Hi, builders of automatic pizza lines keep asking us for a robot they can bolt into their machines: a six-axis arm with a small powered conveyor as its hand. It takes a 14-inch pizza (350 mm, 0.7 kg) off the line and feeds it into an oven. Plan on 1,500 a year.

The arm has to carry 20 kg at the flange, hand included, and reach 1.65 m from the waist axis to the wrist centre. Some customers will fit their own tools, with a centre of mass up to 100 mm ahead of the flange and 100 mm beside its axis, so the flange must be ISO 9409-1-40-4-M6. Speeds are 175°/s on the three big axes, then 360, 360 and 500°/s. The waist must turn 180° each way, because the oven may stand right behind. The two twisting wrist axes need one full turn each way, though only now and then. The hand runs at 0.4 m/s, must know whether a pizza is on it, and its front edge must come back to the same spot within 5 mm. That edge goes just inside an oven mouth 600 mm wide and 100 mm high, at 230 °C.

The arm gets hosed down, so IP67. The foot with its sockets must fit 800 by 600 mm, and the whole thing may weigh 330 kg. The drives sit in the customer's cabinet and give up to 480 V three-phase, plus 24 V. No joint may drop when the power goes, and a fitter must be able to free each joint on its own. We're a general machine-building works, and we can't grind or lap gear teeth.

# The design

**What the arm has to hold up**

The arm is loaded most when it is about straight out and level. The tool's centre is then 700 + 795 + 85 + 100 = 1,680 mm from the shoulder, so 20 kg give 330 N m. I estimate the lower arm at 38 kg, the elbow with its motors at 42, the forearm at 15 and the wrist at 10. With these the shoulder needs about 1,070 N m and the elbow 360 N m.

At the wrist, a customer's tool lies up to √(185² + 100²) = 210 mm from axis 5, which is 41 N m. Our own hand governs axis 6: empty and standing on edge, about 11 kg, centred about 225 mm off the flange's axis, as the belt drive sits to one side, or 24 N m.

**Where the weight goes**

| Choice | Option | At the brief's limits | Result |
|---|---|---|---|
| Elbow drive | motor at the elbow | adds 5.5 kg at 0.7 m, or 38 N m at the shoulder | chosen |
| | motor at the shoulder with a parallel rod | saves those 38 of 1,070 N m, but has dead points inside the elbow's 255° swing | out |
| Wrist motors | three behind the elbow, shafts through the forearm | no wires in the wrist | chosen |
| | in the wrist | 8.7 kg at 0.8 m, or 68 N m more; the elbow then needs 428 of its 440 | out |
| Waist stop | fixed dog | pin (32 mm) and dog (20 mm) meet at 171° | out |
| | dog that slides 11° each way | stops at 182° | chosen |
| Lower arm | aluminium | equal stiffness takes 2.35 times the wall and saves about a tenth of the mass | out |
| | ductile iron, 8 mm wall | slimmer | chosen |

The shoulder's reducer is rated at 1,225 N m, so a balancing spring isn't needed.

**Six axes, motor by motor**

| Axis | Needs, static | Rated / peak at joint | Ratio | Motor rpm at full speed |
|---|---|---|---|---|
| 1 | none | 980 / 2,450 N m | 136 | 3,960 |
| 2 | 1,070 | 1,225 / 3,000 | 161 | 4,700 |
| 3 | 360 | 440 / 1,100 | 145 | 4,220 |
| 4 | 41 | 80 / 200 | 54 | 3,230 |
| 5 | 41 | 70 / 110 | 51 | 3,050 |
| 6 | 24 | 30 / 50 | 41 | 3,430 |

All motors may run at 5,000 rpm. The large ones give 9.5 N m: 9.5 × 161 = 1,530 N m before losses, so the reducer is the limit. With about 163 kg m² at full reach, the waist gets to 175°/s in 163 × 3.05 / 2,450 = 0.2 s.

Brakes sit on the motor shafts. At the shoulder 12 × 161 = 1,930 N m holds 1,070; at the elbow 5 × 145 = 725 holds 360. Six buttons under a cap on the base release them one at a time, and only while the cabinet's key is on service. A freed shoulder or elbow falls, so a crane has to hold the forearm first, by a round sling choked on its neck, inside the conduit. On a plain neck the sling could slide under the conduit's bracket when the forearm points up, so a cast collar, 110 mm across and 4 to 10 mm proud, stops it 443 mm from axis 3. With the arm straight out the sling carries 1,070 / 1.093 = 979 N for axis 2, or 360 / 0.393 = 916 N for axis 3. Axis 2 may be freed only while the sling is at least 350 mm in front of its axis or behind it; if it is nearer, axis 3 is freed first, to bring the forearm out.

**Gears without a grinder**

Axes 1 to 3 use bought cycloidal reducers with their own main bearings. We hob and case-harden the spur gears, grind only bores and journals, and leave 0.10 to 0.12 mm of backlash per mesh for what the quench moves. In front of a 36:1 or 40:1 reducer that hardly shows. Bevel gears can't be left so loose, so they come as lapped sets, shimmed into mesh.

The wrist is a differential. A hollow shaft and an inner shaft run through the forearm to two bevel pinions, one for bend and one for turn. The controller must compensate for the coupling.

The forearm turns in two taper roller bearings of 70 mm bore. At the journal's front end, 70 mm outside and 50 mm inside, about 245 N m give 245,000 / 24,900 = 10 MPa.

**Getting wires past turning joints**

Reducers 1 and 3 are hollow, with fixed tubes of 43 and 30 mm bore through the oil. The wires lie loose in them and twist: 180° over 243 mm at the waist, or 740° a metre. Split gel seals close the three entries and pull out when the harness is changed.

The hand has its own harness outside the arm: 1,200 mm of 28 mm conduit follows axis 4, and an 800 mm loop follows axis 6.

**A belt that goes to the oven**

At 230 °C most plastic belts are out, so it is woven stainless mesh, 456 mm wide, driven by five sprockets. One turn moves 16 × 6 = 96 mm, so 250 rpm give 0.4 m/s. A 14 mm roller makes the nose thin for the hand-over, in PTFE bushes good for 260 °C. The gearmotor sits beside the rear end, out of the mouth. A light sensor looks down at the belt's middle.

**Pieces and how we make them**

| Pieces | Material | Process and what it asks |
|---|---|---|
| Base, frame, lower arm, forearm, tilt body | ductile iron | sand cast; draft, mostly 3 mm stock on machined faces |
| Elbow housing, gear case, wrist housing | aluminium A356 | sand cast; compact boxes that needn't be iron |
| Wrist covers, motor lids | aluminium A356 | gravity die cast, then milled |
| Spur gears, countershaft | 16MnCr5 | turned, hobbed, case hardened |
| Shafts, trunnions, flange, cable tubes, stops | 42CrMo4 | turned; running seats ground |
| Connector box, hatches, brackets | steel S235 | laser cut, bent; box welded |
| Elbow covers | PC-ABS V0 | moulded, pulled sideways |
| Caps, cable boot, dampers | TPE, TPU, NBR | moulded |
| Hand's rails, rods, shaft, roller and sprockets; wrist's bracket | stainless 304 | laser cut or turned |
| Hand's bar, plate, motor block | 6061-T6 | sawn, milled, anodised |

Motors, reducers, bearings, seals, bevel sets, belt and gearmotor are bought.

**Building and servicing it**

The waist reducer goes into the frame, then both onto the base. Motors 1 and 2 and the lower arm follow. The forearm is built into the gear case on a bench, closed onto the elbow housing, and the elbow is screwed to the arm. The wrist is built aside and slides on. The harness goes in with axes 1 to 3 at mid-range. Pairs of drilled marks set each axis to zero. The waist's stop pin can be renewed, but only with the frame lifted: it has to drop 34 mm, and the base leaves it less than 20.

**Check against the brief**

| Target | Verdict |
|---|---|
| 20 kg at 1.65 m | met on static torque: reach 150 + 700 + √(795² + 115²) = 1,653 mm; weigh the first castings, as the shoulder has 13% to spare |
| Customer's tool, ISO flange | met: 41 of 70 N m on axis 5, 20 of 30 on axis 6; the gears of axis 5 also carry the torque of axis 6, together at most 0.285 m × 196 N = 56 N m |
| Joint speeds | met for each axis alone, all motors below 5,000 rpm; missed with axes 4 to 6 at full speed together, where motor 6 could need about 6,250 rpm, so the controller has to slow them |
| Waist ±180° | stop at 182°; whether the wires bear the twist is to be tested (step 1) |
| Wrist twists ±360° | ±400° for occasional use; cable life to be tested |
| 350 mm pizza, 0.4 m/s, sensing | met; 384 mm between the belt's end shafts |
| Nose within 5 mm | to be tested (step 2); at the ends of the edge the play of axes 4, 5 and 6 comes to 0.9, 2.0 and 1.6 mm, as that of axis 5 also turns axis 6, and the reducers of axes 1 to 3 add theirs: at the usual arcminute each, 0.00029 × (2.1 + 2.0 + 1.3) m = 1.6 mm. With the belt level, axes 1, 4 and 6 and half the play of axis 5 move the edge sideways, at most 0.6 + 0.9 + 1.6 + 1.0 = 4.1 mm, and the rest moves it up or down, 2.0 mm, so √(4.1² + 2.0²) = 4.6 mm in all, too near 5 to trust, so the controller has to bring every axis to the oven from the same side, which takes up the play but costs some time |
| Oven mouth 600 × 100 mm | met: 532 × 50 mm at the nose, without pizza |
| 230 °C at the nose | missed if the roller gets that hot: its 502 mm grow 502 × 0.0000173 × 210 = 1.8 mm, and it has 0.4 mm of end play, so it must be made at least 1.5 mm shorter between its shoulders; then to be tested |
| IP67 | to be tested; the elbow covers are only shields over sealed motors and plugs, and the lamp and the hand's gearmotor have no rating yet, so they must be ordered to IP67 |
| Foot 800 × 600 mm | met: 685 × 518 mm with sockets, without plugs |
| 330 kg | likely, but not shown: budget 282 kg, sum of the pieces about 299, which is less than a tenth under the limit, so the first robot has to be weighed |
| 1,500 a year | not shown: casting, hobbing and moulding suit the number, but our machine hours per robot have to be added up |
| 480 V and 24 V supply | met: all six motors are rated for 480 V, and brakes, lamp and hand for 24 V |
| Joints hold without power | met: axes 2 and 3 as above; on axes 4 to 6 the 2 N m brakes give 108, 102 and 82 N m against 41, 56 and 24 |
| Joints freed singly | met for axes 1, 2, 3 and 6; missed for 4 and 5, which also move the axes after them through the wrist's gears (step 3) |

Weak spots, the last two still open:
- With this hand on, axis 5 must stay within ±80° instead of ±120°, or the hand meets the forearm. The controller has to enforce it, and the belt is level only while the forearm slopes down by 10° or more.
- Axis 6 has about 0.16° of play. That suits pizzas, not fine assembly.
- The waist's wires twist 740° a metre, and I expect them to bear about 750 (step 1 has to prove it).
- The hand's leads bend tighter at full turns than is usual for endless cycles, and their loop hangs behind the hand, up to about 250 mm below the flange's face, where the machine must leave it room. Their life has to be proved before release; if they fail, conduit and loop must get longer.

Next steps, none of them in the model that follows; all three hold up its release:
1. Twist the waist's wires through the arm's whole life on test, as they carry 480 V and the earths. If they fail, they need more free length and a taller boot.
2. Test where the nose comes to rest, with every axis brought to the oven from the same side.
3. Ask the buyer whether a freed axis 4 may move 5 and 6, and 5 move 6. If not, motor 5 must go to the forearm and motor 6 to the tilt body. That takes a new wrist with wires in it, as the motor is 72 mm wide and the fork 71, and new sums for axes 2, 3 and 5, which it loads more.

design.py (build123d, millimetres) builds the pieces and their assembly, and ends with product, the parts list, where each made piece names the folder of its shop programs. Its other words: bodies: what moves as one, the first standing still; joins: how the copies of a body hold; joints: a tree, each at 0 in the pose drawn; after: joints that move first; stops: copies that meet at the end of a range; couples: gears, screws, belts and cables; followers: pushed along until they touch; cables: drawn only; order: each copy with the way it comes from, and how far; show: about six seconds of the product at work; stands: false if it is held, hung or bolted down; mounted: what a wall, door or bench holds; pushed: stays until it is moved on; yearly: how many are made in a year; spec: the ratings, loads, sizes and flows of such a product; turn: leaves its place by turning; drives: what moves each axis; tools: tool points with their payload; harnesses: wires and cables with their ends, holds and runs, cut to length; tolerances: datums, sizes and fits that matter, by piece. Part 1 of 7:

FILE: design.py
"""Six-axis industrial robot, 20 kg at 1.65 m, with a mesh conveyor as its hand."""

import functools
import math
from bisect import bisect
from contextlib import contextmanager
from itertools import accumulate

from build123d import *


# Each link has its own coordinates: x forward, y to the robot's left, z up, as it stands with all axes at zero.
UP, DOWN, FRONT, BACK, LEFT, RIGHT = (0, 0, 1), (0, 0, -1), (1, 0, 0), (-1, 0, 0), (0, 1, 0), (0, -1, 0)

# ---------------------------------------------------------------- axes
SHOULDER_X, SHOULDER_Z = 150, 445
LOWER_ARM = 700
ROLL_Z = 115
FOREARM = 795
FLANGE_X = 85
POSE = dict(waist=15, shoulder=-21, elbow=68, roll=0, bend=43, turn=-20)
RANGE = dict(waist=(-180, 180), shoulder=(-95, 155), elbow=(-180, 75), roll=(-400, 400), bend=(-120, 120), turn=(-400, 400))

# ---------------------------------------------------------------- shop sizes
STOCK = 3  # on the machined faces of castings
DRAFT = 1.5
LEAD = 0.8  # lead-in of seats
EDGE = 0.5  # chamfer on turned edges
PRESS = 0.03  # interference of hubs and pressed pins
TIGHT = 0.02  # interference of bearing rings in steel and iron, of hubs on thin shafts, and of the shanks that are chilled and slid in
LIGHT = 0.01  # interference of the keyed wheels that a nut clamps
HEAVY = 0.08  # interference of the large bearing cups in aluminium, which widens as it warms
SLIP = 0.04  # clearance of spigots and journals
DOWEL, DIAMOND_PLAY = (8, 20), 0.03  # the pins in the joints of gear case and wrist, and what comes off the head of a diamond pin
BONDED = 0.02  # clearance of a journal that retaining compound holds
ROOMY = 0.1  # more clearance in the seats that are too large for a boring head
NIP = 0.3  # left open beside a stack of bearings, so that the screws clamp the stack
GROOVE = {1.5: (1.15, 2), 2: (1.55, 2.6), 2.5: (1.95, 3.3)}  # depth and width for each O-ring cord: 22% squeeze, 78% filled
BACKLASH = 0.05  # off each hobbed gear, which leaves room for what the quench moves its teeth
BEVEL_BACKLASH = 0.01  # off each gear of the bought, lapped bevel sets
INPUT_BACKLASH = 0.06  # off each input gear of axes 1 and 3, whose centres are those of a motor and a reducer
K_FACTOR = 0.38
PITCH = {3: 0.5, 4: 0.7, 5: 0.8, 6: 1, 8: 1.25, 10: 1.5, 12: 1.75, 14: 1.5, 16: 1.5, 20: 1.5}  # M14 to M20 are the fine threads of plugs, glands and sockets
CLEAR = {3: 3.4, 4: 4.5, 5: 5.5, 6: 6.6, 8: 9, 10: 11, 12: 13.5, 16: 18}
HEAD = {3: 5.5, 4: 7, 5: 8.5, 6: 10, 8: 13, 10: 16, 12: 18, 16: 24}  # ISO 4762
BUTTON = {4: 7.6, 5: 9.5, 6: 10.5, 10: 17.5}  # ISO 7380
HEXAGON = {8: (13, 5.3), 16: (24, 10)}  # ISO 4017
SOCKET = {3: 2.5, 4: 3, 5: 4, 6: 5, 8: 6, 10: 8, 12: 10, 16: 14}
# DIN 6885 A: width, height, length, depth in the shaft and in the hub; the low form is for the thin wall of the hollow shaft
KEY, SMALL_KEY, LARGE_KEY, LOW_KEY, SHORT_KEY = (4, 4, 14, 2.5, 1.8), (2, 2, 10, 1.2, 1), (5, 5, 16, 3, 2.3), (5, 3, 12, 1.9, 1.2), (4, 4, 10, 2.5, 1.8)
MARK_D, MARK_DEPTH = 3, 1.2  # a pair of these marks on each axis stands in line when it is at zero

# ---------------------------------------------------------------- gears: module, teeth, profile shift
WAIST_PINION, WAIST_WHEEL = (1.5, 35, 0), (1.5, 132, 0)
ELBOW_PINION, ELBOW_WHEEL = (1.25, 26, 0), (1.25, 94, 0)
SMALL_PINION = (1, 13, 0.35)
COUNTER_WHEEL, COUNTER_PINION, ROLL_WHEEL = (1, 91, -0.35), (1.5, 13, 0.35), (1.5, 100, -0.35)
BEND_WHEEL, TURN_WHEEL = (1, 118, -0.35), (1, 78, -0.35)
BEND_GEAR, LEFT_WHEEL = (1, 33, 0), (1, 37, 0)
TURN_GEAR, RIGHT_WHEEL = (1, 28, 0), (1, 42, 0)
BEVEL_PINION, LEFT_RING, RIGHT_RING, MITRE = (1.5, 14, 0.35), (1.5, 70, -0.35), (1.5, 64, -0.35), (2.5, 17, 0)
WAIST_RATIO, SHOULDER_RATIO, ELBOW_RATIO = 36, 161, 40  # of the cycloidal reducers

# ---------------------------------------------------------------- servo motors
LARGE = dict(side=116, length=278, box=52, flange=14, pilot=95, bolts=92, screw=8, shaft=24, reach=63, seat=34, key=(8, 3.3), centre=8)
MEDIUM = dict(side=90, length=146, box=0, flange=11, pilot=70, bolts=72, screw=6, shaft=16, reach=39, seat=24, key=(5, 2.3), centre=5)
SMALL = dict(side=72, length=134, box=0, flange=8, pilot=50, bolts=58, screw=5, shaft=16, reach=14, seat=14, key=None)
SHANK_D, SHANK_L, TANG_W, TANG_L, TANG_PLAY = 11, 20, 5, 5, 0.2  # of the pinions in the small motors' shafts, and the tang at their end
SPIGOT = 6  # length of the motors' pilots
LID_H, LID_SCREWS = 12, [(x, y) for x in (-49, 49) for y in (-26, 26)]
TERMINAL_BOX, GASKET_T, GASKET_GAP = (84, 102, 32), 1, 0.8  # its room, and the gasket free and squeezed
GLAND_UP, GLAND_ASIDE, GLAND_BORE = 256, 14, 8  # on the side of a large motor's terminal box

# ---------------------------------------------------------------- base
DRUM_R, DRUM_H, BASE_H, BASE_WALL, BASE_PLATE = 205, 122, 160, 10, 24
FEET = [(235, 0), (-128, 218), (-128, -218)]  # three M16 floor bolts
FOOT_H, FLOOR_WASHER = 40, (17, 30, 3)
PAD_ANGLES, PAD_R = (30, 60, 120, 150, 210, 240, 270, 300, 330), 160  # the sunk pads on the drum, and the radius of their tapped holes
BOX_X, BOX_W, BOX_H = -295, 334, 200
BOX_CHAMFER, BOX_SLOPE = (21, 26), ((-196, 0, BOX_H), (3, 0, 2))  # along its two upper edges; a point on the slope down to the drum, and the way that this looks
BOX_PAD, BOX_PAD_AT, BOX_PAD_PITCH = (80, 24, 4), (BOX_X + 50, -118), 50  # a low pad with two threads for a cable bracket
WINDOW_W, WINDOW_H, WINDOW_Z = 250, 130, 100  # behind the connector box
HATCH_D, HATCH_SEAT_D, HATCH_DEPTH, HATCH_SCREWS = 320, 364, 7, (344, 12, 5)
BUTTONS, BOARD_T, SPACER_L = (-246, 100), 1.6, 15  # the brake buttons lie sunk under a rubber cap, which is pulled off to press them
BRAKE_BOARD, BRAKE_POSTS = (56, 104, -12), [(x, y) for x in (-23, 23) for y in (-35, 35)]  # size and offset in y
BRAKE_AMPS = (0.8, 0.8, 0.5, 0.3, 0.3, 0.3)  # of the six brakes at 24 V
BRAKE_PEGS, BATTERY_PEGS = [(x, -59) for x in (-17.5, 0, 17.5)], [(x - 27, -28) for x in (-8.5, 8.5)]  # holes for the pegs of the sockets and the battery holder
RESOLVER_BOARD, RESOLVER_AT, STANDOFF_L, STANDOFF_HOLE = (124, 96), (-62, 0), 8, 4.2
POWER_SOCKET, SIGNAL_SOCKET, CUSTOMER_SOCKET, SOCKET_HOLE = (48, -2), (106, -32), (106, 28), 20  # on the connector box
EARTH_SCREW, NUT_H, LOCK_T, TERMINAL_T = (14, -60), 4.7, 0.6, 0.8
EARTH_BAR, EARTH_BAR_AT, EARTH_WAYS, EARTH_PITCH = (8, 84, 10), (14, 24), 10, 6.5
POWER_WINDOW, POWER_SCREWS = (36, 88), [(u, v) for u in (-16, 16) for v in (-52, 52)]  # cut-out of a size 16B housing
BASE_PLUG = (-30, 178, 128)  # closes the blind seat of the calibration tool
DRAIN, DRAIN_R = (140, 0, 146), 36  # the oil of axis 1 runs down beside the cable tube and out to the front
BASE_EARTH, ARM_EARTH = (-135, -34, 92), (10, -114, 364)
BUTTON_CAP, ARM_CAP, FRONT_CAP = (66, 42, 10), (70, 46, 4), (54, 34, 14)  # the window that each dark cap closes, and how high the cap stands
CAP_R, CAP_LIP, CAP_WALL = 6, 3, 2.5  # corner of the windows, and the caps' rim and wall
CONNECTOR_W, CONNECTOR_H, CONNECTOR_D, CONNECTOR_Z, CONNECTOR_T = 276, 156, 88, 100, 2
CONNECTOR_SCREWS = [(y, CONNECTOR_Z + z) for ys, up in (((-149, 149), 55), ((-100, 0, 100), 86)) for y in ys for z in (-up, up)]
BOX_FRAME_W, BOX_FRAME_H, BOX_FRAME_T, BONDED_T = 312, 186, 3, 1
FOAM_W, FOAM_T, FOAM_GAP = 9, 4, 2.8  # the gasket of the connector box, and the depth of its groove: 30% squeeze

# ---------------------------------------------------------------- axis 1
R1 = dict(flange=250, case=205, carrier=180, length=72, seat=46, thick=20, bolts=(230, 12, 10), dowel=(8, 20), output=(150, 9, 12), pilot=120, sleeve=(58, 70, 88), ring=127.5)
TUBE1_D, TUBE1_BORE, TUBE1_FLANGE, TUBE1_SCREWS = 50, 43, 80, (66, 3, 5)
STOPPER_Z, STOPPER_D, STOPPER_L, STOPPER_H = 298, 54, 10, 40  # the boot that seals the cables where they leave the tube, and turns them with the frame
INSERT_D, INSERT_L, INSERT_GRIP = 30, 15, 2.4  # the split seal round the wires at each entry, and how much larger its two ribs are than its hole
RUBBER_GRIP = 0.6  # how much larger seal, boot and grommet are than their holes
AXIS_CLIP_Z, BRACKET_T = 72, 5  # the clip on the axis under the tube
WAIST_SEAL = (TUBE1_D, 65, 8)
DOG_R, DOG_Z, DOG_D, DOG_L, DOG_FOOT, DOG_PLAY = 167, 126, 20, 30, (28, 6), 0.3  # the sliding stop
DOG_SWING = 11  # degrees each way, which stops axis 1 at 182
KEEPER_X, KEEPER_T = -165, 8
KEEPER_SCREWS = [(KEEPER_X, y) for y in (-57, 57)]
KEEPER = [(*KEEPER_SCREWS[0], 12), (KEEPER_X + 6, -34, 14), (KEEPER_X + 6, 34, 14), (*KEEPER_SCREWS[1], 12), (KEEPER_X - 6, 34, 14), (KEEPER_X - 6, -34, 14)]
WHEEL1_Z, WHEEL1_H, WHEEL1_SCREWS = 242, 16, (78, 6, 5)

# ---------------------------------------------------------------- frame
SKIRT_Z, DECK_Z, DECK_T = 168, 286, 12
SKIRT = [(160, -149, 149, -149, 149, 2, 0), (200, -155, 150, -149, 152, 2.05, 0), (245, -182, 152, -149, 176, 2.35, 0), (268, -186, 152, -149, 180, 2.4, 0), (DECK_Z + 4, -186, 152, -149, 180, 2.4, 0)]
NECK = [(220, 110, 190, -26, 30, 2.3, 0), (244, 70, 204, -44, 74, 2.4, 0), (275, 36, 222, -53, 104, 2.5, 0), (305, 38, 236, -54, 62, 3, 0), (345, 38, 250, -54, 42, 4, 0), (420, 44, 264, -54, 34, 5, 0)]
MOTOR1_ANGLE, MOTOR1_Z = 151, 304
HUB_R, HUB_LEFT, HUB_RIGHT, RECESS_R, RECESS_Y, MOTOR2_Y = 123, 40, -88, 111, 10, 12
STOP_PIN_X, STOP_PIN_D, STOP_PIN_Z, STOP_PIN_L = 169, 32, 224, 82
PIN_SPIGOT, PIN_LOCK = (28, 34), (STOP_PIN_X, -34, 241)
HUB_PLUGS = (96, 12, 270)  # angles on a radius of 86; the last is the drain under the motor
FILL_PLUG = (-12, 172, 256)
SKIRT_NOTCH, SKIRT_HOLE, EYE_HOLE, RIM_NOTCH = (10, 152, 172), (-58, 168, 226), (48, 11, 546), (SHOULDER_X + 117, HUB_LEFT, SHOULDER_Z + 8)
DECK_HOLES = [(-170, -20), (-70, 158)]  # for clamping on the mill

# ---------------------------------------------------------------- axis 2 and lower arm
R2 = dict(flange=221, case=185, carrier=160, length=78, seat=44, thick=20, bolts=(203, 12, 10), output=(130, 12, 10))
ARM_IN, ARM_OUT, ARM_MID, ARM_SEAT, ARM_PLATE, ARM_WALL = -92, -192, -140, -102, 18, 8
FOOT_HUB_R, HEAD_HUB_R, ARM_FLANK_R = 112, 92, 3150  # from the side, the arm is two hubs and a hollow arc between them
ARM_FACE, ARM_BACK = -95, -188  # its two flat faces, inner and outer
ARM_SKIN = [(ARM_BACK, 26), (-166, 0.7), (ARM_MID, 0), (-117, 0.7), (ARM_FACE, 29)]  # its eight-sided section: y, and how far the side view is drawn in there
ARM_ROOM = [(ARM_BACK + ARM_WALL, 29), (-162, 8.7), (ARM_MID, 8), (-121, 8.7), (ARM_FACE - ARM_WALL, 32)]
FOOT_HATCH, HEAD_HATCH = (156, 176), (126, 146)  # opening and bolt circle on the outer side
ARM_WINDOWS, FRONT_WINDOW = [((0, ARM_FACE, 460), LEFT), ((10, ARM_BACK, 345), RIGHT)], (84, ARM_MID, 278)
HUB_COVER_T, GROMMET_HOLE, GROMMET_SPOUT = 2, 64, 20
LARGE_BUFFER = (30, 25, 8, 12)
HORN, HORN_SIDES = (0, -60, 165), [(12, 141, 6), (18, 196, 6)]  # the face of the horn between the dampers of axis 2, and half its outline
LEDGE = {-113: [(0, 187), (82, 203), (78, 244)], HORN[1] + STOCK: [(0, 190), (52, 200), (52, 204)]}  # half the outline of the ledge over the dampers, at its root and its top
DAMPER = [(23, 139, 3), (47, 128, 3), (65, 173, 3), (60, 195, 3), (28, 188, 3)]  # corner circles x, z, r
DAMPER_T, DAMPER_ANGLE, DAMPER_SCREW, DAMPER_SUNK = 32, 21.5, (47, 180), 7  # its striking face lies on a ray from axis 2, at that angle to the arm
ELBOW_BUFFER, BUFFER_PAD = (82, -116, 600), 40  # on cast pads of that height

# ---------------------------------------------------------------- axis 3 and elbow
R3 = dict(flange=180, case=148, carrier=130, length=58, seat=40, thick=18, bolts=(164, 12, 8), dowel=(6, 16), output=(100, 9, 10), sleeve=(39, 46, 62), ring=82.5)
TUBE3_D, TUBE3_BORE = 35, 30
ELBOW_SEAL = (TUBE3_D, 47, 7)
WHEEL3_Y, WHEEL3_H, WHEEL3_SCREWS = -38, 12, (54, 6, 4)
MOTOR3_ANGLE = 208
ELBOW_PLUG = (18, -42)  # oil of axis 3, under the left cover
ELBOW_HUB_R, ELBOW_LEFT, ELBOW_RIGHT, ELBOW_PLATE = 99, 108, -88, 16
CASE_REAR, CASE_FLOOR, CASE_JOINT, CASE_SEATS, CASE_NOSE = 58, 74, 110, 135, 218
CASE = [(92, 8, 16), (92, 180, 16), (58, 217, 16), (0, 196, 40), (-48, 217, 16), (-72, 184, 16), (-72, 42, 16), (-30, -9, 16), (0, 14, 40), (74, -8, 16)]  # corner circles y, z, r
CASE_SCREWS = [(96, 175), (96, 64), (84, -6), (-28, -11), (-70, 44), (-76, 172), (-46, 220), (52, 220)]
CASE_DOWELS = [(97, 120), (-10, 224)]
COUNTER_ANGLE, MOTOR4_ANGLE, MOTOR5_ANGLE, MOTOR6_ANGLE = 278, 25, 42, 136
PLANE_COUNTER, PLANE_TURN, PLANE_BEND, PLANE_ROLL = 75, 86, 99, 118  # rear faces of the wheels
ROLL_BEARING, ROLL_SEAL, ROLL_REAR, ROLL_FRONT = (70, 110, 25), (90, 110, 12), 140, 180
ROLL_SCREWS, ROLL_SPIGOT, ROLL_WHEEL_H, WHEEL_H = (57, 8, 6), 44, 18, 10
SHIM = 0.5  # chosen at assembly to preload bearings and to bring each pair of bevel gears into mesh
COUNTER_SEAT, COUNTER_HUB, HUB_L = 14, 18, 14
COUNTER_SHIM, COUNTER_ROOM = 0.9, 1  # behind the countershaft's front bearing, chosen from 0.5 to 1.3 to leave 0.1 of end play
PILLAR_L = 30
ELBOW_CLIP_Y, CLIP_SCREWS = 104, [(86, 8), (101, 8)]  # the clip on axis 3, and the screws of its bracket
CLIP_D = dict(trunk=17, arm=14, motors=10, leads=10)  # the bundles that the cable clips grip
SEALED_D, LEAD_CLIP = dict(trunk=16.5, arm=13.5), (CASE_REAR, -42, 221)  # the bare bundles in their seals, and the clip of the hand's leads
PLATE_Y, PLATE_SCREWS, SHELF_W, PLATE_CLIP, PLATE_CLIP_TURN = -85, [(152, 128), (152, 150)], 52, (152, 174), 195  # the bracket of the conduit's rear holder, and the clip on it
ELBOW_CLAMP, CLAMP_OUT, CLAMP_LEAN, CLAMP_SPLAY = (227, 97), 80, 30, 15  # that holder stands off the gear case, and looks forward, down and out
STOP_LUG, STOP_LUG_Y, STOP_LUG_Z, STOP_LUG_L = (70, 46), -132, 91, 55  # the stop of axis 3 on the gear case: its section, outer face, height and length
OVERRUN = 2  # degrees from the end of the range to the buffer
COVER_WALL, COVER_EDGE, COVER_REAR, COVER_SEAM = 3, 7, -138, 0.4
COVER_SCREWS, NOSE_SCREW, EAR_SCREWS, APRON_SCREW = [(97, 180), (-81, 180), (-81, 122)], (76, 46), [(0, -125), (-140, -30)], (-116, 52)
LEFT_HOOD = [((58, 108, 0), (-1, 30, 0)), ((58, 104, 191), (-6, 74, 68)), ((58, 0, 237), (-12, 3, 100)), ((COVER_REAR, 0, 0), (-30, 1, 0)), ((-122, 102, 0), (-1, 1, 0)), ((COVER_REAR, 0, 196), (-20, 1, 20)),
             ((0, 0, 30), (0, 1, -30)), ((80, 0, 0), FRONT), ((0, -20, 0), RIGHT)]
RIGHT_HOOD = [((58, -88, 0), (-1, -40, 0)), ((58, -85, 193), (-6, -81, 59)), ((58, 0, 237), (-12, -5, 100)), ((COVER_REAR, 0, 0), (-30, -1, 0)), ((-124, -83, 0), (-1, -1, 0)), ((COVER_REAR, 0, 196), (-20, -1, 20)),
              ((0, 0, 101), (0, -1, -50)), ((80, 0, 0), FRONT), ((0, 20, 0), LEFT)]
BULGE = [((0, 186, 0), LEFT), ((0, 108, 66), (5, 33, 100)), ((20, 186, 22), (37, 98, 100)), ((20, 186, 22), (70, 100, -7)), ((92, 108, 0), (20, 1, 0)), ((0, 0, -118), (0, 5, -100)), ((10, 186, -84), (0, 6, -10)),
         ((-100, 150, -85), (-33, 6, -100)), ((-86, 186, -52), (-36, 100, -93)), ((-132, 0, 0), (-10, 1, 0)), ((-86, 186, -52), (-100, 95, -15)), ((0, -20, 0), RIGHT)]
TOOL_NOTCH, COVER_MOUTH = (50, 207), -31  # for the leads of the hand, and the edge under the gear case where that of the lamp comes out
HOOD_RECESS = (130, 34, 8, (-38, 213))
ELBOW_WEB = [(88, -108, 10), (88, -20, 10), (50, 80, 20), (-10, 80, 20), (-126, 50, 12), (-139, -30, 9), (-124, -76, 9), (0, -125, 9)]
CASE_PLUGS = [(82, 180), (82, 100)]
LAMP = (82, -42, 244)
RELIEF = (172, 52, 208)
DRAIN_VALVE, SUMP_X, SUMP_R = (160, 16, -42), 126, 7  # under the gear case
CORNER_BOSS = (101, 122, 8)

# ---------------------------------------------------------------- forearm and wrist, from the wrist centre
WRIST_X, BELL_X, BELL_R, TUBE_WALL = -165, -575, 76, 6
COLLAR_X, COLLAR_R = -352, 55  # between bell and collar lies the sling of the crane that holds the arm while axis 2 or 3 is freed
TUBE = [(-490, -48, 48, -48, 48, 2, 0), (-466, -48, 48, -48, 48, 2.1, 0), (-440, -47, 47, -45, 45, 3, 0), (-245, -47, 47, -45, 45, 3, 0), (-215, -54, 54, -50, 50, 3.3, 0), (-188, -69, 69, -62, 62, 3.8, 0), (WRIST_X + 6, -69, 69, -63, 63, 3.8, 0)]
WRIST_BODY = [(WRIST_X - 6, -69, 69, -63, 63, 3.8, 0), (-140, -68, 68, -63, 63, 4, 0), (-95, -64, 64, -63, 63, 4.5, 0), (-20, -56, 56, -54, 54, 4.5, 0)]
WRIST_SCREWS = [(y, z) for y in (-33, 33) for z in (-51, 51)]
WRIST_DOWELS = [(0, -58), (0, 58)]
WRIST_SHAFT_Y, WRIST_FLOOR, PINION_SEAT, PINION_END = 35, -128, -58, -36
WRIST_POCKET, OIL_WAY = [(-WRIST_SHAFT_Y, 0, 23.5), (WRIST_SHAFT_Y, 0, 22)], [(38, 16, 5), (41, 32, 5)]  # the room of the spur gears, and its way to the plug
PLANE_LEFT, PLANE_RIGHT, WRIST_GEAR_H = -161, -146, 12
WRIST_HUB, SUPPORT_T, INNER_SPACER = 24, 1.2, (12.5, 17)  # the hubs of the two wrist wheels, the washer under them, and the tube between their bearings
WHEEL_STUD, WHEEL_WASHER, NUT_ROOM = (8, 7), (8.4, 16, 1.6), (22, 5)  # the end of each wrist shaft, and the recess for its nut in the left wheel
FORK, CHEEK_Y, TILT_Y, TILT_R, TILT_HUB, TILT_NOSE = 35.5, 55, 33.5, 52, 30, 66
LEFT_CHEEK, RIGHT_CHEEK = (71, -95, 62, 12), (64, -84, 56, 14)  # radius, rear end, half height there, height of the cover
COVER_T, COVER_SEAT, COVER_SCALLOP = 8, 4.5, 13
MIDDLE_SCREW = 18  # above the middle of the left cover's rear edge, clear of the bore beneath it
TILT_BEARING, TILT_SEAL, TILT_BEARING_Y = (50, 65, 7), (50, 58, 4), 42
# the taper roller bearings 30202 of the idler of axis 6
TAPER_BORE = 15  # bore
TAPER_OD = 35  # outside diameter
TAPER_T = 11.75  # width in all, back to back
TAPER_B = 11  # width of the inner ring
TAPER_CW = 10  # width of the outer ring
TAPER_RI = 0.6  # inner ring: corner radius at the back, smallest
TAPER_RO = 0.6  # outer ring: corner radius at the back, smallest
TAPER_ROLLER = 4.7  # roller diameter, middle
TAPER_N = 14  # rollers
TAPER_ANGLE = 13.134  # outer raceway from the axis
TAPER_LEAN = 11.067  # roller axis from the shaft's axis
TAPER_APEX = -57.987  # height where the cones meet
TAPER_S = 65.118  # from there to the roller's middle
IDLER_BEARING = (TAPER_BORE, TAPER_OD, TAPER_T)
IDLER_RING, IDLER_SPACER_T = (TAPER_BORE + 0.1, 21), 1.5  # the shims of the idler, and the two washers between its cones
SHAFT_BEARING, SMALL_BEARING, PINION_BEARING, FLANGE_BEARING = (20, 37, 9), (12, 28, 8), (12, 32, 10), (25, 47, 12)
RING_BACK, RING_SCREWS, RING_DOWEL, RING_PILOT, TRUNNION_RECESS = 56.5, (36, 6, 6), (6, 30), 16, 3
FLANGE_SEAL, CAP_SCREWS, CAP_T = (32, 42, 7), (58, 6, 4), 8
CORNER_GROOVE = 2  # the three-cornered groove of the O-ring under the nose cap
HOLLOW_D, HOLLOW_BODY, HOLLOW_BORE, INNER_D, INNER_SEAT, INNER_STUD = 20, 22, 12, 10, 8, 7.5
HOLLOW_SEAL, INNER_SEAL, BUSH_L, THRUST_T = (HOLLOW_BODY, 32, 5), (INNER_D, 14, 3), 10, 1
PLAY_SHIM = 0.8  # chosen from 0.3 to 1.3 to leave the inner shaft 0.2 of end play
BEVEL_FACE, MITRE_FRONT, MITRE_BACK, MITRE_SEAT, MITRE_ROOM, FLANGE_SEAT = 11, 16, 24.5, 17, 44, 38
TRUNNION_END, TRUNNION_SPIGOT, TRUNNION_HEAD, TRUNNION_LOCK, IDLER_RIB = 25.5, 45, (54, 2), -29, 2
SPLINE, SPLINE_L = (14, 12.8, 14.8), 9  # teeth, root and tip of the idler's end
WASHER = (6.4, 22, 2)  # under the screws that hold the gears of axis 6 on their shafts
TOOL_D, TOOL_CIRCLE, TOOL_PILOT, TOOL_T = 50, 40, 25, 10  # ISO 9409-1-40-4-M6
WRIST_PLUG, WRIST_PLUG_Y, PLUG_BOSS, RETAINING_SCREWS = (-133, 36), 60, 27, [(0, -12), (0, 12)]
DRESS_SCREWS, DRESS_Y, DRESS_T, DRESS_CLAMP, DRESS_LEAN = [(-112, -22), (-150, -34)], 70, 5, (-240, -19), 62  # the conduit's holder at the wrist looks forward and up
CONDUIT_D, CLAMP_D, CLAMP_W, CLAMP_Z, CLAMP_TEETH = 28, 64, 30, 42, 10  # the ring of a holder, the height of its middle, and its strain relief
CLAMP_FOOT, CLAMP_SCREWS = (100, 26, 10), [(-39, 0), (39, 0)]
CLAMP_LUG, CLAMP_INSERTS = (46, 17, 84), [(x, 0) for x in (-14, 0, 14)]  # length, width and top of the lug on its lid

# ---------------------------------------------------------------- hand: x along the belt, z up, from the flange's face
RAIL_Y, RAIL_T, RAIL_TOP, RAIL_H, RAIL_REAR, RAIL_END = 244, 8, -2, 50, 36, 480
BAR_T, ADAPTER_T, ADAPTER_W = 16, 12, 90
DRIVE_X, DRIVE_Z, DRIVE_D = 108, -27, 12
SPROCKET_TEETH, SPROCKET_D, SPROCKET_W, SPROCKET_GAP, SPROCKETS = 16, 33, 8, 3.2, 5
NOSE_X, NOSE_Z, NOSE_D, NOSE_T = 492, -36, 14, 8
NOSE_SCREWS, RODS, ROD_Z, ROD_D, RAIL_SLOT_X = (436, 458), (193, 365), -31, 14, 285
ROD_WASHER = (8.4, 16, 1.6)
JACK_UP, JACK_L, TAKE_UP = 9, 16, 4  # the slots and the jack screw of a nose block lie above the roller's bush
BELT_W, BELT_T, MESH, OPENING = 456, 1.5, (6, 30), (4, 26)  # the woven wires are drawn as a flat grid of the same pitch
BAR_SCREWS_Z, ADAPTER_SCREWS_Y, ADAPTER_REAR = (-15, -39), (-33, -11, 11, 33), -36
HAND_CLIP, HAND_CLIP_TURN, WRIST_CLIP_TURN = 125, 130, 130  # the clips at both ends of the loop of the leads: on the cross bar, and under the front screw of the wrist's bracket
WRIST_LOOP = 800  # the free length of the leads between these clips; its slack lies behind the hand
GEARMOTOR = dict(side=57, gearbox=63, length=198, box=70, top=44)
M12_PITCH, M12_THREAD, PLUG_H, PLUG_L = 1, 8, 15, 32  # angled plugs, IEC 61076-2-101
PIZZA_D, PIZZA_X, SLICES = 350, 300, 38
BLOCK, BLOCK_L, BLOCK_SCREWS = 50, 70, 34
SENSOR_X, POST_D, POST_H, SENSOR_DIP = 178, 10, 46, 13  # it looks down at the middle of the belt
SENSOR_CLAMP, SENSOR_HOOD, SENSOR_SCREW_UP = (30, 18), (38, 16), 6  # diameter and width of the round clamp on the post's end, and of the sensor beside it


# ================================================================ features
def at(point, way, turn=0):
    """A place at point, with its z along way."""
    return Location(Plane(origin=point, x_dir=LEFT if way[0] else FRONT, z_dir=way)) * Rot(0, 0, turn)


def polar(r, angle, centre=(0, 0)):
    return centre[0] + r * math.cos(math.radians(angle)), centre[1] + r * math.sin(math.radians(angle))


def ring(centre, way, circle, count, start=0):
    """Points on a bolt circle."""
    return [tuple((at(centre, way) * Pos(*polar(circle / 2, start + 360 * k / count))).position) for k in range(count)]


def square(centre, way, side):
    return ring(centre, way, side * math.sqrt(2), 4, 45)


def moved(points, way, by):
    return [tuple(Vector(p) + Vector(way) * by) for p in points]


def outline(corners, radius=0):
    """A face through corners; a corner is (u, v), or (u, v, its own radius)."""
    face = Face(Wire.make_polygon([(c[0], c[1], 0) for c in corners]))
    for c in corners:
        if r := c[2] if len(c) > 2 else radius:
            face = face.fillet_2d(r, [face.vertices().sort_by_distance((c[0], c[1], 0))[0]])
    return face if face.normal_at().Z > 0 else -face


def belted(circles, grow=0):
    """The face inside a string drawn round circles (u, v, r), which are listed anticlockwise."""
    ways = []
    for a, b in zip(circles, circles[1:] + circles[:1]):
        ways.append(math.degrees(math.atan2(b[1] - a[1], b[0] - a[0]) - math.acos((a[2] - b[2]) / math.dist(a[:2], b[:2]))))
    edges = []
    for k, (a, b) in enumerate(zip(circles, circles[1:] + circles[:1])):
        sweep = (ways[k] - ways[k - 1]) % 360
        edges.append(Edge.make_three_point_arc(*(polar(a[2] + grow, ways[k - 1] + sweep * f, a) for f in (0, 0.5, 1))))
        edges.append(Edge.make_line(polar(a[2] + grow, ways[k], a), polar(b[2] + grow, ways[k], b)))
    return Face(Wire(edges))


def oblong(length, width, radius, centre=(0, 0)):
    """The corner circles of a rounded rectangle."""
    return [(centre[0] + a * (length / 2 - radius), centre[1] + b * (width / 2 - radius), radius) for a, b in ((1, -1), (1, 1), (-1, 1), (-1, -1))]


def curved_slot(r, half, width):
    """Round the origin, from half to half degrees off -x."""
    sides = [Edge.make_three_point_arc(*(polar(r + side * width / 2, 180 + f * half) for f in (-1, 0, 1))) for side in (-1, 1)]
    ends = [Edge.make_three_point_arc(*(polar(width / 2, 180 + side * (half + a), polar(r, 180 + side * half)) for a in (0, 90, 180))) for side in (-1, 1)]
    face = Face(Wire(sides + ends))
    return face if face.normal_at().Z > 0 else -face


def drafted(circles, plane, height, draft=DRAFT):
    """A belted outline raised from plane, leaning in by draft."""
    ends = [plane.offset(h) * belted(circles, -abs(h) * math.tan(math.radians(draft))) for h in (0, height)]
    return Solid.make_loft([f.outer_wire() for f in ends], ruled=True)


def lathed(corners, place=Location()):
    """A solid of revolution through corners (r, z) or (r, z, radius)."""
    return place * Solid.revolve(Plane.XZ * outline(corners), 360, Axis.Z)


def side_plane(y):
    """The plane across y in which u is x and v is z; it looks to the right."""
    return Plane.XZ.offset(-y)


CUTTERS = []


@contextmanager
def machining():
    """The features inside are taken off the blank together."""
    CUTTERS.append([])
    yield
    if cutters := CUTTERS.pop():
        add(cutters, mode=Mode.SUBTRACT)


def cut_away(*cutters):
    if CUTTERS:
        CUTTERS[-1] += cutters
    else:
        add(list(cutters), mode=Mode.SUBTRACT)


def faced(point, way, size, height=STOCK + 5):
    """A flat face, milled over size (a diameter, or length and width)."""
    shape = Solid.make_box(*size, height, Plane((-size[0] / 2, -size[1] / 2, 0))) if isinstance(size, tuple) else Solid.make_cylinder(size / 2, height)
    cut_away(at(point, way) * shape)


def bored(points, way, d, depth, seat=False, island=0, lead=LEAD):
    """Round pockets with flat floors. A seat is finished to size and has a lead-in."""
    mouth = [(d / 2, -lead), (d / 2 + lead, 0)] if seat else [(d / 2, 0)]
    cut_away(*(lathed([(island / 2, -depth), (d / 2, -depth), *mouth, (island / 2, 0)], at(p, way)) for p in points))


def pocketed(point, way, face, depth):
    cut_away(at(point, way) * Solid.extrude(face, (0, 0, -depth)))


def drilled(points, way, d, depth, reamed=False):
    """Holes that end in the drill's point."""
    cut_away(*(lathed([(0, -depth - 0.18 * d), (d / 2, -depth), (d / 2, 0), (0, 0)], at(p, way)) for p in points))


def tapped(points, way, size, depth):
    """Threads of that depth, drilled two pitches deeper."""
    core, foot = size - PITCH[size], -depth - 2 * PITCH[size]
    cut_away(*(lathed([(0, foot - 0.18 * core), (core / 2, foot), (core / 2, -depth), (size / 2, -depth), (size / 2, 0), (0, 0)], at(p, way)) for p in points))


def marked(point, way):
    """A zero mark."""
    drilled(moved([point], way, 2), way, MARK_D, MARK_DEPTH + 2)


def ring_step_in(point, way, d, cord):
    """The groove of a face O-ring, as a step round the mouth of a bore."""
    depth, width = GROOVE[cord]
    bored([point], way, d + 2 * width, depth)


def ring_groove(d, z, cord):
    """The groove of an O-ring in a spigot along z that fits a bore of d."""
    depth, width = GROOVE[cord]
    add(lathed([(d / 2 - depth, z - width / 2), (d / 2, z - width / 2), (d / 2, z + width / 2), (d / 2 - depth, z + width / 2)]), mode=Mode.SUBTRACT)


def keyseat(d, z, key):
    """The seat of a key in a shaft along z, on its +x side."""
    width, _, length, depth, _ = key
    pocketed((d / 2, 0, z), FRONT, belted([(0, side * (length - width) / 2, width / 2) for side in (-1, 1)]), depth)


def keyway(bore, length, width, depth):
    cut_away(Solid.make_box(bore / 2 + depth, width, length, Plane((0, -width / 2, 0))))


def stepped(steps, start, side, edge):
    """The corners of lengths (d, length) in a row, chamfered where they stand out. side: 1 outside, -1 in a bore."""
    corners, z = [], start
    for k, (d, length) in enumerate(steps):
        for end, other in ((0, steps[k - 1][0] if k else None), (1, steps[k + 1][0] if k + 1 < len(steps) else None)):
            level, r = z + end * length, d / 2
            proud = d and (other is None or other and side * (d - other) > 2.5 * edge)
            corners += [(r - side * edge, level), (r, level + (1 - 2 * end) * edge)][::1 - 2 * end] if proud else [(r, level)]
        z += length
    return corners


def turned(outside, inside=(), start=0, edge=EDGE):
    """A turned blank along z: outside and inside are rows of (diameter, length); a diameter of 0 is solid."""
    inside = inside or [(0, sum(length for _, length in outside))]
    add(lathed(stepped(outside, start, 1, edge) + stepped(inside, start, -1, edge)[::-1]))


def threaded(size, start, end):
    """An outside thread along z, which ends in a relief groove up to the shoulder at z = 0."""
    add(lathed([(size / 2 - 0.75 * PITCH[size], end), (size / 2 + 1, end), (size / 2 + 1, 0), (size / 2 - 0.75 * PITCH[size], 0)]), mode=Mode.SUBTRACT)


def flank(module, teeth, shift, backlash):
    """Half the angle of an involute tooth, as a function of the radius."""
    r, pressure = module * teeth / 2, math.radians(20)
    involute = lambda q: math.tan(a := math.acos(min(r * math.cos(pressure) / q, 1))) - a
    return lambda q: (module * (math.pi / 2 + 2 * shift * math.tan(pressure)) - backlash) / (2 * r) + involute(r) - involute(q)


def tip_d(gear):
    return gear[0] * (gear[1] + 2 + 2 * gear[2])


def hobbed(gear, start, width, backlash=BACKLASH):
    """Involute teeth (module, count, shift), 20 degrees, with a tooth on +x."""
    module, teeth, shift = gear
    half, tip = flank(*gear, backlash), tip_d(gear) / 2
    root = tip - 2.25 * module
    base = max(module * teeth / 2 * math.cos(math.radians(20)), root)
    radii, edges = [base, 0.6 * base + 0.4 * tip, tip], []
    for k in range(teeth):
        spot = lambda r, side, step=0: polar(r, 360 * (k + step) / teeth + side * math.degrees(half(r)))
        edges += [Edge.make_three_point_arc(*(spot(r, side) for r in radii)) for side in (-1, 1)]
        edges += [Edge.make_line(spot(root, side), spot(base, side)) for side in (-1, 1) if base > root]
        edges += [Edge.make_three_point_arc(spot(tip, -1), spot(tip, 0), spot(tip, 1)), Edge.make_line(spot(root, 1), spot(root, -1, 1))]
    gaps = Face(Wire.make_circle(tip + 1), [Wire(edges)])
    cut_away(Solid.extrude(Pos(0, 0, start) * gaps, (0, 0, width)))


def meshed(gear, turn, mate, angle):
    """How far a mate that lies toward angle is turned, when the gear is turned by turn."""
    return (angle + 180 + (gear[1] * (angle - turn) - 180) / mate[1]) % 360


def centres(gear, mate):
    return gear[0] * (gear[1] + mate[1]) / 2


# ================================================================ lofts
def section(x, y0, y1, z0, z1, n, mid, slope, side):
    """The outline across X at x: y0 to y1 wide at height mid, z0 to z1 high. n: 2 an ellipse, 3 full, 6 nearly square; (above, below) if they differ. Both halves lean in from mid by slope, the draft."""
    y, half, edges = (y0 + y1) / 2, (y1 - y0) / 2, []
    for high, power in zip((z1 - mid, z0 - mid), n if isinstance(n, tuple) else (n, n)):
        if abs(high) < 1e-6:
            edges.append(Edge.make_line((x, y1, mid), (x, y0, mid)))
            continue
        lean = min(slope * abs(high), 0.6 * half)
        turns = [k * math.pi / 400 for k in range(401)]
        rise = [abs(math.sin(t)) ** (2 / power) if 0 < k < 400 else 0 for k, t in enumerate(turns)]
        fine = [Vector(x, y + (half - lean * r) * math.copysign(abs(math.cos(t)) ** (2 / power), math.cos(t)), mid + high * r) for t, r in zip(turns, rise)]
        run = [0, *accumulate((b - a).length for a, b in zip(fine, fine[1:]))]
        spots = [(bisect(run, s := run[-1] * k / 12) - 1, s) for k in range(1, 12)]
        points = [fine[0], *(fine[i] + (fine[i + 1] - fine[i]) * ((s - run[i]) / (run[i + 1] - run[i])) for i, s in spots), fine[-1]]
        ways = [Vector(0, -lean, way * high).normalized() * (run[-1] / 12) for way in (1, -1)]
        edges.append(Edge.make_spline(points, ways, parameters=list(range(13)), scale=False))
    return Wire([edges[side < 0], Edge.make_line((x, y0, mid), (x, y1, mid))] if side else edges)


def rounded(s, depth, how):
    """Rows that close the end s over depth: a "dome", a barrel about "y" or "z" (which narrows at its tip, for draft), or "flat" with an edge of that radius."""
    x, y0, y1, z0, z1, n, mid = s
    y, out = (y0 + y1) / 2, []
    for f in (0.12, 0.2, 0.3, 0.4, 0.5, 0.6, 0.7, 0.8, 0.87, 0.93, 0.97, 0.99, 1):
        fy, fz = {"dome": (f, f), "y": (1, f), "z": (f, 1 - (1 - f) ** 4 * 1.3), "flat": (1, 1)}[how]
        edge = abs(depth) * (1 - f) * (how == "flat")
        out.append((x + depth * (1 - math.sqrt(1 - f * f)), y + (y0 - y) * fy + edge, y + (y1 - y) * fy - edge, mid + (z0 - mid) * fz + edge, mid + (z1 - mid) * fz - edge, n, mid))
    return out


def even(rows):
    """Rows at even steps, on curves that pass through the given ones and never overshoot them: a loft through uneven sections bulges."""
    flat = [(*r[:5], *(r[5] if isinstance(r[5], tuple) else (r[5], r[5])), r[6]) for r in rows]
    steps = [math.hypot(b[0] - a[0], max(abs(v - u) for u, v in zip(a[1:5], b[1:5]))) for a, b in zip(flat, flat[1:])]
    rates = [[(v - u) / h for u, v in zip(a, b)] for a, b, h in zip(flat, flat[1:], steps)]
    slopes = [rates[0], *([2 * p * q / (p + q) if p * q > 0 else 0 for p, q in zip(a, b)] for a, b in zip(rates, rates[1:])), rates[-1]]
    out, count = [], min(max(round(sum(steps) / 15), 20), 40)
    for i in range(count):
        s, k = i * sum(steps) / (count - 1), 0
        while k < len(steps) - 1 and s > steps[k]:
            s, k = s - steps[k], k + 1
        t, h = s / steps[k], steps[k]
        r = [(1 + 2 * t) * (1 - t) ** 2 * a + t * (1 - t) ** 2 * h * p + t * t * (3 - 2 * t) * b + t * t * (t - 1) * h * q for a, b, p, q in zip(flat[k], flat[k + 1], slopes[k], slopes[k + 1])]
        out.append((*r[:5], (r[5], r[6]), r[7]))
    return out


def laid(rows, wall, start, end, past):
    rows = [(*r[:5], r[5] if len(r) > 5 else 2.5, r[6] if len(r) > 6 else (r[3] + r[4]) / 2) for r in rows]
    if wall:
        slope = lambda k, i: (rows[min(k + 1, len(rows) - 1)][i] - rows[max(k - 1, 0)][i]) / (rows[min(k + 1, len(rows) - 1)][0] - rows[max(k - 1, 0)][0])
        rows = [(r[0], *(r[i] + wall * math.hypot(1, slope(k, i)) * (1 if i % 2 else -1) for i in range(1, 5)), *r[5:]) for k, r in enumerate(rows)]
    for way, how in ((1, start), (-1, end)):
        first, rest = (rows[0], rows[1:]) if way > 0 else (rows[-1], rows[-2::-1])
        first = (first[0] + way * (wall if how else -past * bool(wall)), *first[1:])
        rows = ((rounded(first, way * max(how[0] - wall, 1), how[1]) if how else [first]) + rest)[::way]
    return even(rows)


def body(rows, wall=0.0, start=None, end=None, side=0, past=1.0, draft=1.5, at=Plane.XY):
    """A smooth solid along X through rows (x, y0, y1, z0, z1, n, mid); n and mid may be left off; mid = z0 (a flat bottom) is for solid bodies with square or dome ends only.
    start, end: (depth, "dome", "y", "z" or "flat") closes that end inside the first or last x, round or with an edge radius, and the next row lies further in than depth; None cuts it square and leaves it open.
    With wall: the room inside, which runs past an open end. side: 1 or -1 gives only what lies above or below mid; a room then reaches 1 past it, so that a half shell is the one less the other. at: where X, Y and Z lie."""
    rows = [(*r[:6], r[6] - side * bool(wall)) for r in laid(rows, wall, start, end, past)]
    near = [(rows[max(k - 1, 0)], rows[min(k + 1, len(rows) - 1)]) for k in range(len(rows))]
    steep = [min(math.hypot(1, max(abs(b[1] - a[1]), abs(b[2] - a[2])) / (b[0] - a[0])), 4) for a, b in near]
    return Solid.make_loft([at * section(*r, math.tan(math.radians(draft)) * s, side) for r, s in zip(rows, steep)])


ALONG_Z = Plane(origin=(0, 0, 0), x_dir=UP, z_dir=LEFT)  # rows are z, x0, x1, y0, y1, n, parting y
ALONG_X = Plane(origin=(0, 0, 0), x_dir=FRONT, z_dir=RIGHT)  # rows are x, z0, z1, -y1, -y0, n, parting


# ================================================================ places that follow from the sizes
MOTOR1 = (*polar(centres(WAIST_PINION, WAIST_WHEEL), MOTOR1_ANGLE), MOTOR1_Z)
MOTOR2 = (SHOULDER_X, MOTOR2_Y, SHOULDER_Z)
MOTOR3 = (polar(centres(ELBOW_PINION, ELBOW_WHEEL), MOTOR3_ANGLE)[0], 0, polar(centres(ELBOW_PINION, ELBOW_WHEEL), MOTOR3_ANGLE)[1])
ROLL_AXIS = (0, ROLL_Z)
COUNTER = polar(centres(COUNTER_PINION, ROLL_WHEEL), COUNTER_ANGLE, ROLL_AXIS)
MOTOR4 = (CASE_REAR, *polar(centres(SMALL_PINION, COUNTER_WHEEL), MOTOR4_ANGLE, COUNTER))
MOTOR5 = (CASE_REAR, *polar(centres(SMALL_PINION, BEND_WHEEL), MOTOR5_ANGLE, ROLL_AXIS))
MOTOR6 = (CASE_REAR, *polar(centres(SMALL_PINION, TURN_WHEEL), MOTOR6_ANGLE, ROLL_AXIS))
SEAT1, SEAT2, SEAT3 = BASE_H + R1["seat"], ARM_SEAT + R2["seat"], ARM_SEAT + R3["seat"]
TILT_TOP = TILT_BEARING_Y + TILT_BEARING[2] + SHIM  # the outer faces of the tilt bearings' shims
IDLER_CUPS = [MITRE_BACK + SHIM + IDLER_BEARING[2] + rib for rib in (0, IDLER_RIB)]
IDLER_HUB = IDLER_CUPS[1] + IDLER_BEARING[2] + SHIM
IDLER_GAP = IDLER_CUPS[0] - TAPER_T + TAPER_B  # where the room between the two cones starts
INNER_START = PLANE_TURN + WHEEL_H - HUB_L + NIP  # the shoulder of the inner shaft's stud
COUNTER_KEY, FLANGE_KEY = PLANE_COUNTER + 9, FLANGE_SEAT - 10
HOLLOW_KEYS, INNER_KEYS = (PLANE_BEND + 10, FOREARM + PLANE_LEFT + 4), (PLANE_TURN + 3, FOREARM + PLANE_RIGHT + 5)
WHEEL_FACES = (-PLANE_LEFT - NUT_ROOM[1], -PLANE_RIGHT)  # along each wrist shaft, where its washer bears
WRIST_KEYS = [face - 9 for face in WHEEL_FACES]
SPACER_SPAN = PINION_SEAT - WRIST_FLOOR - 2 * PINION_BEARING[2]
BOARD_POSTS = [(BUTTONS[0] + x, BUTTONS[1] + y) for x, y in BRAKE_POSTS]
BASE_CLIP, DECK_CLIP, MOTOR_CLIP, ARM_CLIP = (-141, 18, 78), (-146, -62, DECK_Z - 4), (-104, 146, DECK_Z - 6), (14, -114, ARM_WINDOWS[1][0][2])
PAD_HOLES = [(*polar(PAD_R, angle), DRUM_H + 2) for angle in PAD_ANGLES]
TUBE1_FOOT = BASE_H - BASE_PLATE - 6  # the underside of the waist tube's flange


def bolts(centre, way, pattern, start=None):
    """The points of a pattern (circle, count, size), which start half a step off x."""
    return ring(centre, way, pattern[0], pattern[1], 180 / pattern[1] if start is None else start)


def case_bore(reducer):
    """The bore round a reducer's case leaves the locating to the pins, where it has them."""
    return reducer["case"] + ROOMY * (2 if "dowel" in reducer else 1)


def case_dowels(centre, way, reducer):
    """Two pins between the screws of a reducer's case, which fix the centre of its input wheel."""
    return ring(centre, way, reducer["bolts"][0], 2)


def on_x(x, points):
    return [(x, y, z) for y, z in points]


def on_y(y, points):
    return [(x, y, z) for x, z in points]


def on_z(z, points):
    return [(x, y, z) for x, y in points]

def cap_window(cap, grow=0):
    """The corner circles of the window under a dark cap."""
    return oblong(cap[1] + 2 * grow, cap[0] + 2 * grow, CAP_R + grow)


def port(points, way, wall):
    """M14 x 1.5 oil ports on spot faces."""
    bored(moved(points, way, 10), way, 22, 10)
    tapped(points, way, 14, wall)


# ================================================================ base
def foot(place):
    """A foot with its two webs, from the drum out to its bolt at place."""
    reach = math.hypot(*place)
    with BuildPart() as part:
        add(drafted([(reach + 17, -20, 16), (reach + 17, 20, 16), (160, 46, 16), (160, -46, 16)], Plane.XY.offset(-STOCK), FOOT_H + STOCK, 3))
        fillet(part.edges().group_by(Axis.Z)[-1], 4)
        for side in (-1, 1):
            low, high = [(reach, side * 29, 9), (165, side * 42, 9)], [(186, side * 39, 6), (165, side * 42, 6)]
            add(Solid.make_loft([(Pos(0, 0, z) * belted(c)).outer_wire() for z, c in ((FOOT_H - 8, low), (DRUM_H + 4, high))], ruled=True))
    return Rot(0, 0, math.degrees(math.atan2(place[1], place[0]))) * part.part


def box_section(width, low, top, chamfer):
    """Across the rear box: sides with draft, and a chamfer with rounded edges at each upper corner."""
    side = width / 2 - (top - chamfer[1] - low) * math.tan(math.radians(1.1))
    half = [(width / 2, low), (side, top - chamfer[1], 8), (side - chamfer[0], top, 8)]
    return outline(half + [(-y, *rest) for y, *rest in half[::-1]])


@functools.cache
def base_outside():
    with BuildPart() as base:
        extrude(Plane.YZ.offset(BOX_X - STOCK) * box_section(BOX_W, -STOCK, BOX_H, BOX_CHAMFER), 188)  # the core forms its rear face, square to the floor
        split(bisect_by=Plane(BOX_SLOPE[0], z_dir=BOX_SLOPE[1]), keep=Keep.BOTTOM)
        add(drafted(oblong(*BOX_PAD[:2], 5, BOX_PAD_AT), Plane.XY.offset(BOX_H), BOX_PAD[2], 10))
        add(lathed([(0, DRUM_H - 20), (192, DRUM_H - 20), (200, BOX_H - 25), (222, BOX_H + 1), (0, BOX_H + 1)]), mode=Mode.SUBTRACT)
        add(lathed([(0, -STOCK), (DRUM_R + 1, -STOCK), (DRUM_R - 2, DRUM_H - 4, 22), (150, DRUM_H + 12, 30), (116, BASE_H + STOCK, 5), (0, BASE_H + STOCK)]))
        add([Rot(0, 0, a) * drafted([(172, -21, 6), (172, 21, 6), (134, 12, 6), (134, -12, 6)], Plane.XY.offset(BASE_H), DRUM_H + 2 - BASE_H, 4) for a in PAD_ANGLES], mode=Mode.SUBTRACT)
        add([foot(place) for place in FEET])
        add(drafted(oblong(52, 140, 14, (KEEPER_X - 8, 0)), Plane.XY.offset(DRUM_H - 14), DOG_Z + STOCK + 14 - DRUM_H, 3))
        add(lathed([(0, 80), (19, 80), (17, BASE_PLUG[2] + STOCK, 2), (0, BASE_PLUG[2] + STOCK)], Pos(*BASE_PLUG[:2])))
        add(drafted(oblong(44, 32, 5, (DRAIN[0] - 21, 0)), Plane.XY.offset(DRUM_H), BASE_H - 2 - DRUM_H))
    return base.part


@functools.cache
def base_room():
    """The core: drum and box, open through the hatch, the window and the middle."""
    with BuildPart() as room:
        add(lathed([(0, -30), (HATCH_D / 2 - 1, -30), (HATCH_D / 2, 22, 4), (DRUM_R - BASE_WALL, 30, 8), (DRUM_R - BASE_WALL - 2, DRUM_H - 16, 16), (140, DRUM_H - 8, 20), (108, BASE_H - BASE_PLATE - 2, 10),
                    (21, BASE_H - BASE_PLATE - 2, 4), (20, BASE_H + 25), (0, BASE_H + 25)]))
        with BuildPart(mode=Mode.PRIVATE) as box:
            add(drafted(oblong(150, BOX_W - 2 * BASE_WALL, 10, (BOX_X + 14 + 75, 0)), Plane.XY.offset(BASE_WALL), BOX_H - 2 * BASE_WALL, 1.1))
            extrude(Plane.YZ.offset(BOX_X) * box_section(BOX_W, 0, BOX_H - BASE_WALL + 1, (23, 27)), 200, mode=Mode.INTERSECT)
            split(bisect_by=Plane(BOX_SLOPE[0], z_dir=BOX_SLOPE[1]).offset(-BASE_WALL), keep=Keep.BOTTOM)
            add(lathed([(0, DRUM_H - 26), (202, DRUM_H - 26, 8), (210, BOX_H - 30), (228, BOX_H), (0, BOX_H)]), mode=Mode.SUBTRACT)
            add(lathed([(0, 0), (DRUM_R - 6, 0), (DRUM_R - 12, 34, 4), (0, 34)]), mode=Mode.SUBTRACT)
        add(box.part)
        add(drafted(oblong(WINDOW_W, WINDOW_H, 16, (0, WINDOW_Z)), Plane.YZ.offset(BOX_X + 20), -55))
        add([lathed([(0, z), (13, z, 3), (18, DRUM_H + 5), (0, DRUM_H + 5)], Pos(x, y)) for x, y, z in moved([BASE_CLIP, BASE_EARTH], DOWN, STOCK) + moved([BASE_PLUG], DOWN, 26)], mode=Mode.SUBTRACT)
    return room.part


def foam_band(grow=0):
    """The gasket of the connector box, round the window."""
    inside = oblong(WINDOW_W + 8, WINDOW_H + 8, 20)
    return belted(inside, FOAM_W + grow).cut(belted(inside, -grow)).face()


def make_base():
    under = BASE_H - BASE_PLATE
    with BuildPart() as base, machining():
        add(base_outside())
        add(base_room(), mode=Mode.SUBTRACT)
        # underside
        faced((-14, 0, 0), DOWN, (600, 560))
        bored([(0, 0, 0)], DOWN, HATCH_SEAT_D, HATCH_DEPTH)
        tapped(bolts((0, 0, HATCH_DEPTH), DOWN, HATCH_SCREWS), DOWN, 5, 10)
        bored(bolts((0, 0, under - 6), DOWN, R1["output"]), DOWN, 22, 6)
        bored([(0, 0, under - 6)], DOWN, TUBE1_FLANGE + 2, 6)
        ring_step_in((0, 0, under), DOWN, TUBE1_D, 2.5)
        tapped(bolts((0, 0, under), DOWN, TUBE1_SCREWS), DOWN, 5, 11.5)
        bored(moved([BASE_CLIP, BASE_EARTH], DOWN, 6), DOWN, 30, 6)
        tapped([BASE_CLIP], DOWN, 6, 13)
        tapped([BASE_EARTH], DOWN, 5, 11)
        # top: seat of reducer 1, floor bolts, plug, stop dog and brake buttons
        faced((0, 0, BASE_H), UP, 250)
        bored([(0, 0, BASE_H)], UP, R1["pilot"] + ROOMY, 6, seat=True)
        bored([(0, 0, BASE_H - 6)], UP, TUBE1_D, BASE_PLATE, seat=True)
        drilled(bolts((0, 0, BASE_H), DOWN, R1["output"]), UP, CLEAR[12], BASE_PLATE + 2)
        drilled(on_z(FOOT_H, FEET), UP, CLEAR[16], FOOT_H + 1)
        port([BASE_PLUG], UP, 14)
        drilled([(DRAIN_R, 0, BASE_H - 6)], UP, 8, BASE_H - 4 - DRAIN[2])
        pocketed((0, 0, DOG_Z + 16), UP, belted(KEEPER, 1), 16)
        pocketed((0, 0, DOG_Z), UP, curved_slot(DOG_R, DOG_SWING + 0.2, DOG_FOOT[0] + 2 * DOG_PLAY), DOG_FOOT[1] + DOG_PLAY)
        tapped(on_z(DOG_Z, KEEPER_SCREWS), UP, 10, 22)
        pocketed((*BUTTONS, BOX_H), UP, belted(cap_window(BUTTON_CAP)), BASE_WALL + 2)
        bored(on_z(BOX_H, BOARD_POSTS), UP, 6.5, 4)
        drilled(on_z(BOX_H - 4, BOARD_POSTS), UP, CLEAR[3], BASE_WALL - 2)
        tapped([(BOX_PAD_AT[0] + side * BOX_PAD_PITCH / 2, BOX_PAD_AT[1], BOX_H + BOX_PAD[2]) for side in (-1, 1)], UP, 6, 8)
        tapped(PAD_HOLES, UP, 6, 6)
        # rear: seat of the connector box, with the groove of its gasket
        faced((BOX_X, 0, BOX_H / 2), BACK, (BOX_W + 10, BOX_H + 10))
        pocketed((BOX_X, 0, WINDOW_Z), BACK, foam_band(1), FOAM_GAP)
        tapped(on_x(BOX_X, CONNECTOR_SCREWS), BACK, 5, 10)
        # front and right: the drain and the zero mark of axis 1
        drilled(moved([DRAIN], FRONT, 14), FRONT, 16, 13)
        drilled(moved([DRAIN], FRONT, 1), FRONT, 10, DRAIN[0] - DRAIN_R + 3)
        tapped(moved([DRAIN], FRONT, 1), FRONT, 14, 14)
        marked((0, -129, 150), RIGHT)
    return base.part


# ================================================================ frame
def wedge(z, way):
    """What lies beyond a ridge at z that falls away from the parting by the draft."""
    drop = -way * 300 * math.tan(math.radians(1.1))
    return Solid.extrude(Plane.YZ.offset(-300) * outline([(0, z), (300, z + drop), (300, z + way * 40), (-300, z + way * 40), (-300, z + drop)]), (600, 0, 0))


def two_sided(circles, left, right, draft=DRAFT):
    """A belted side view, raised to both sides of the parting y = 0."""
    return [drafted(circles, side_plane(0), -y, draft) for y in (left, right) if y]
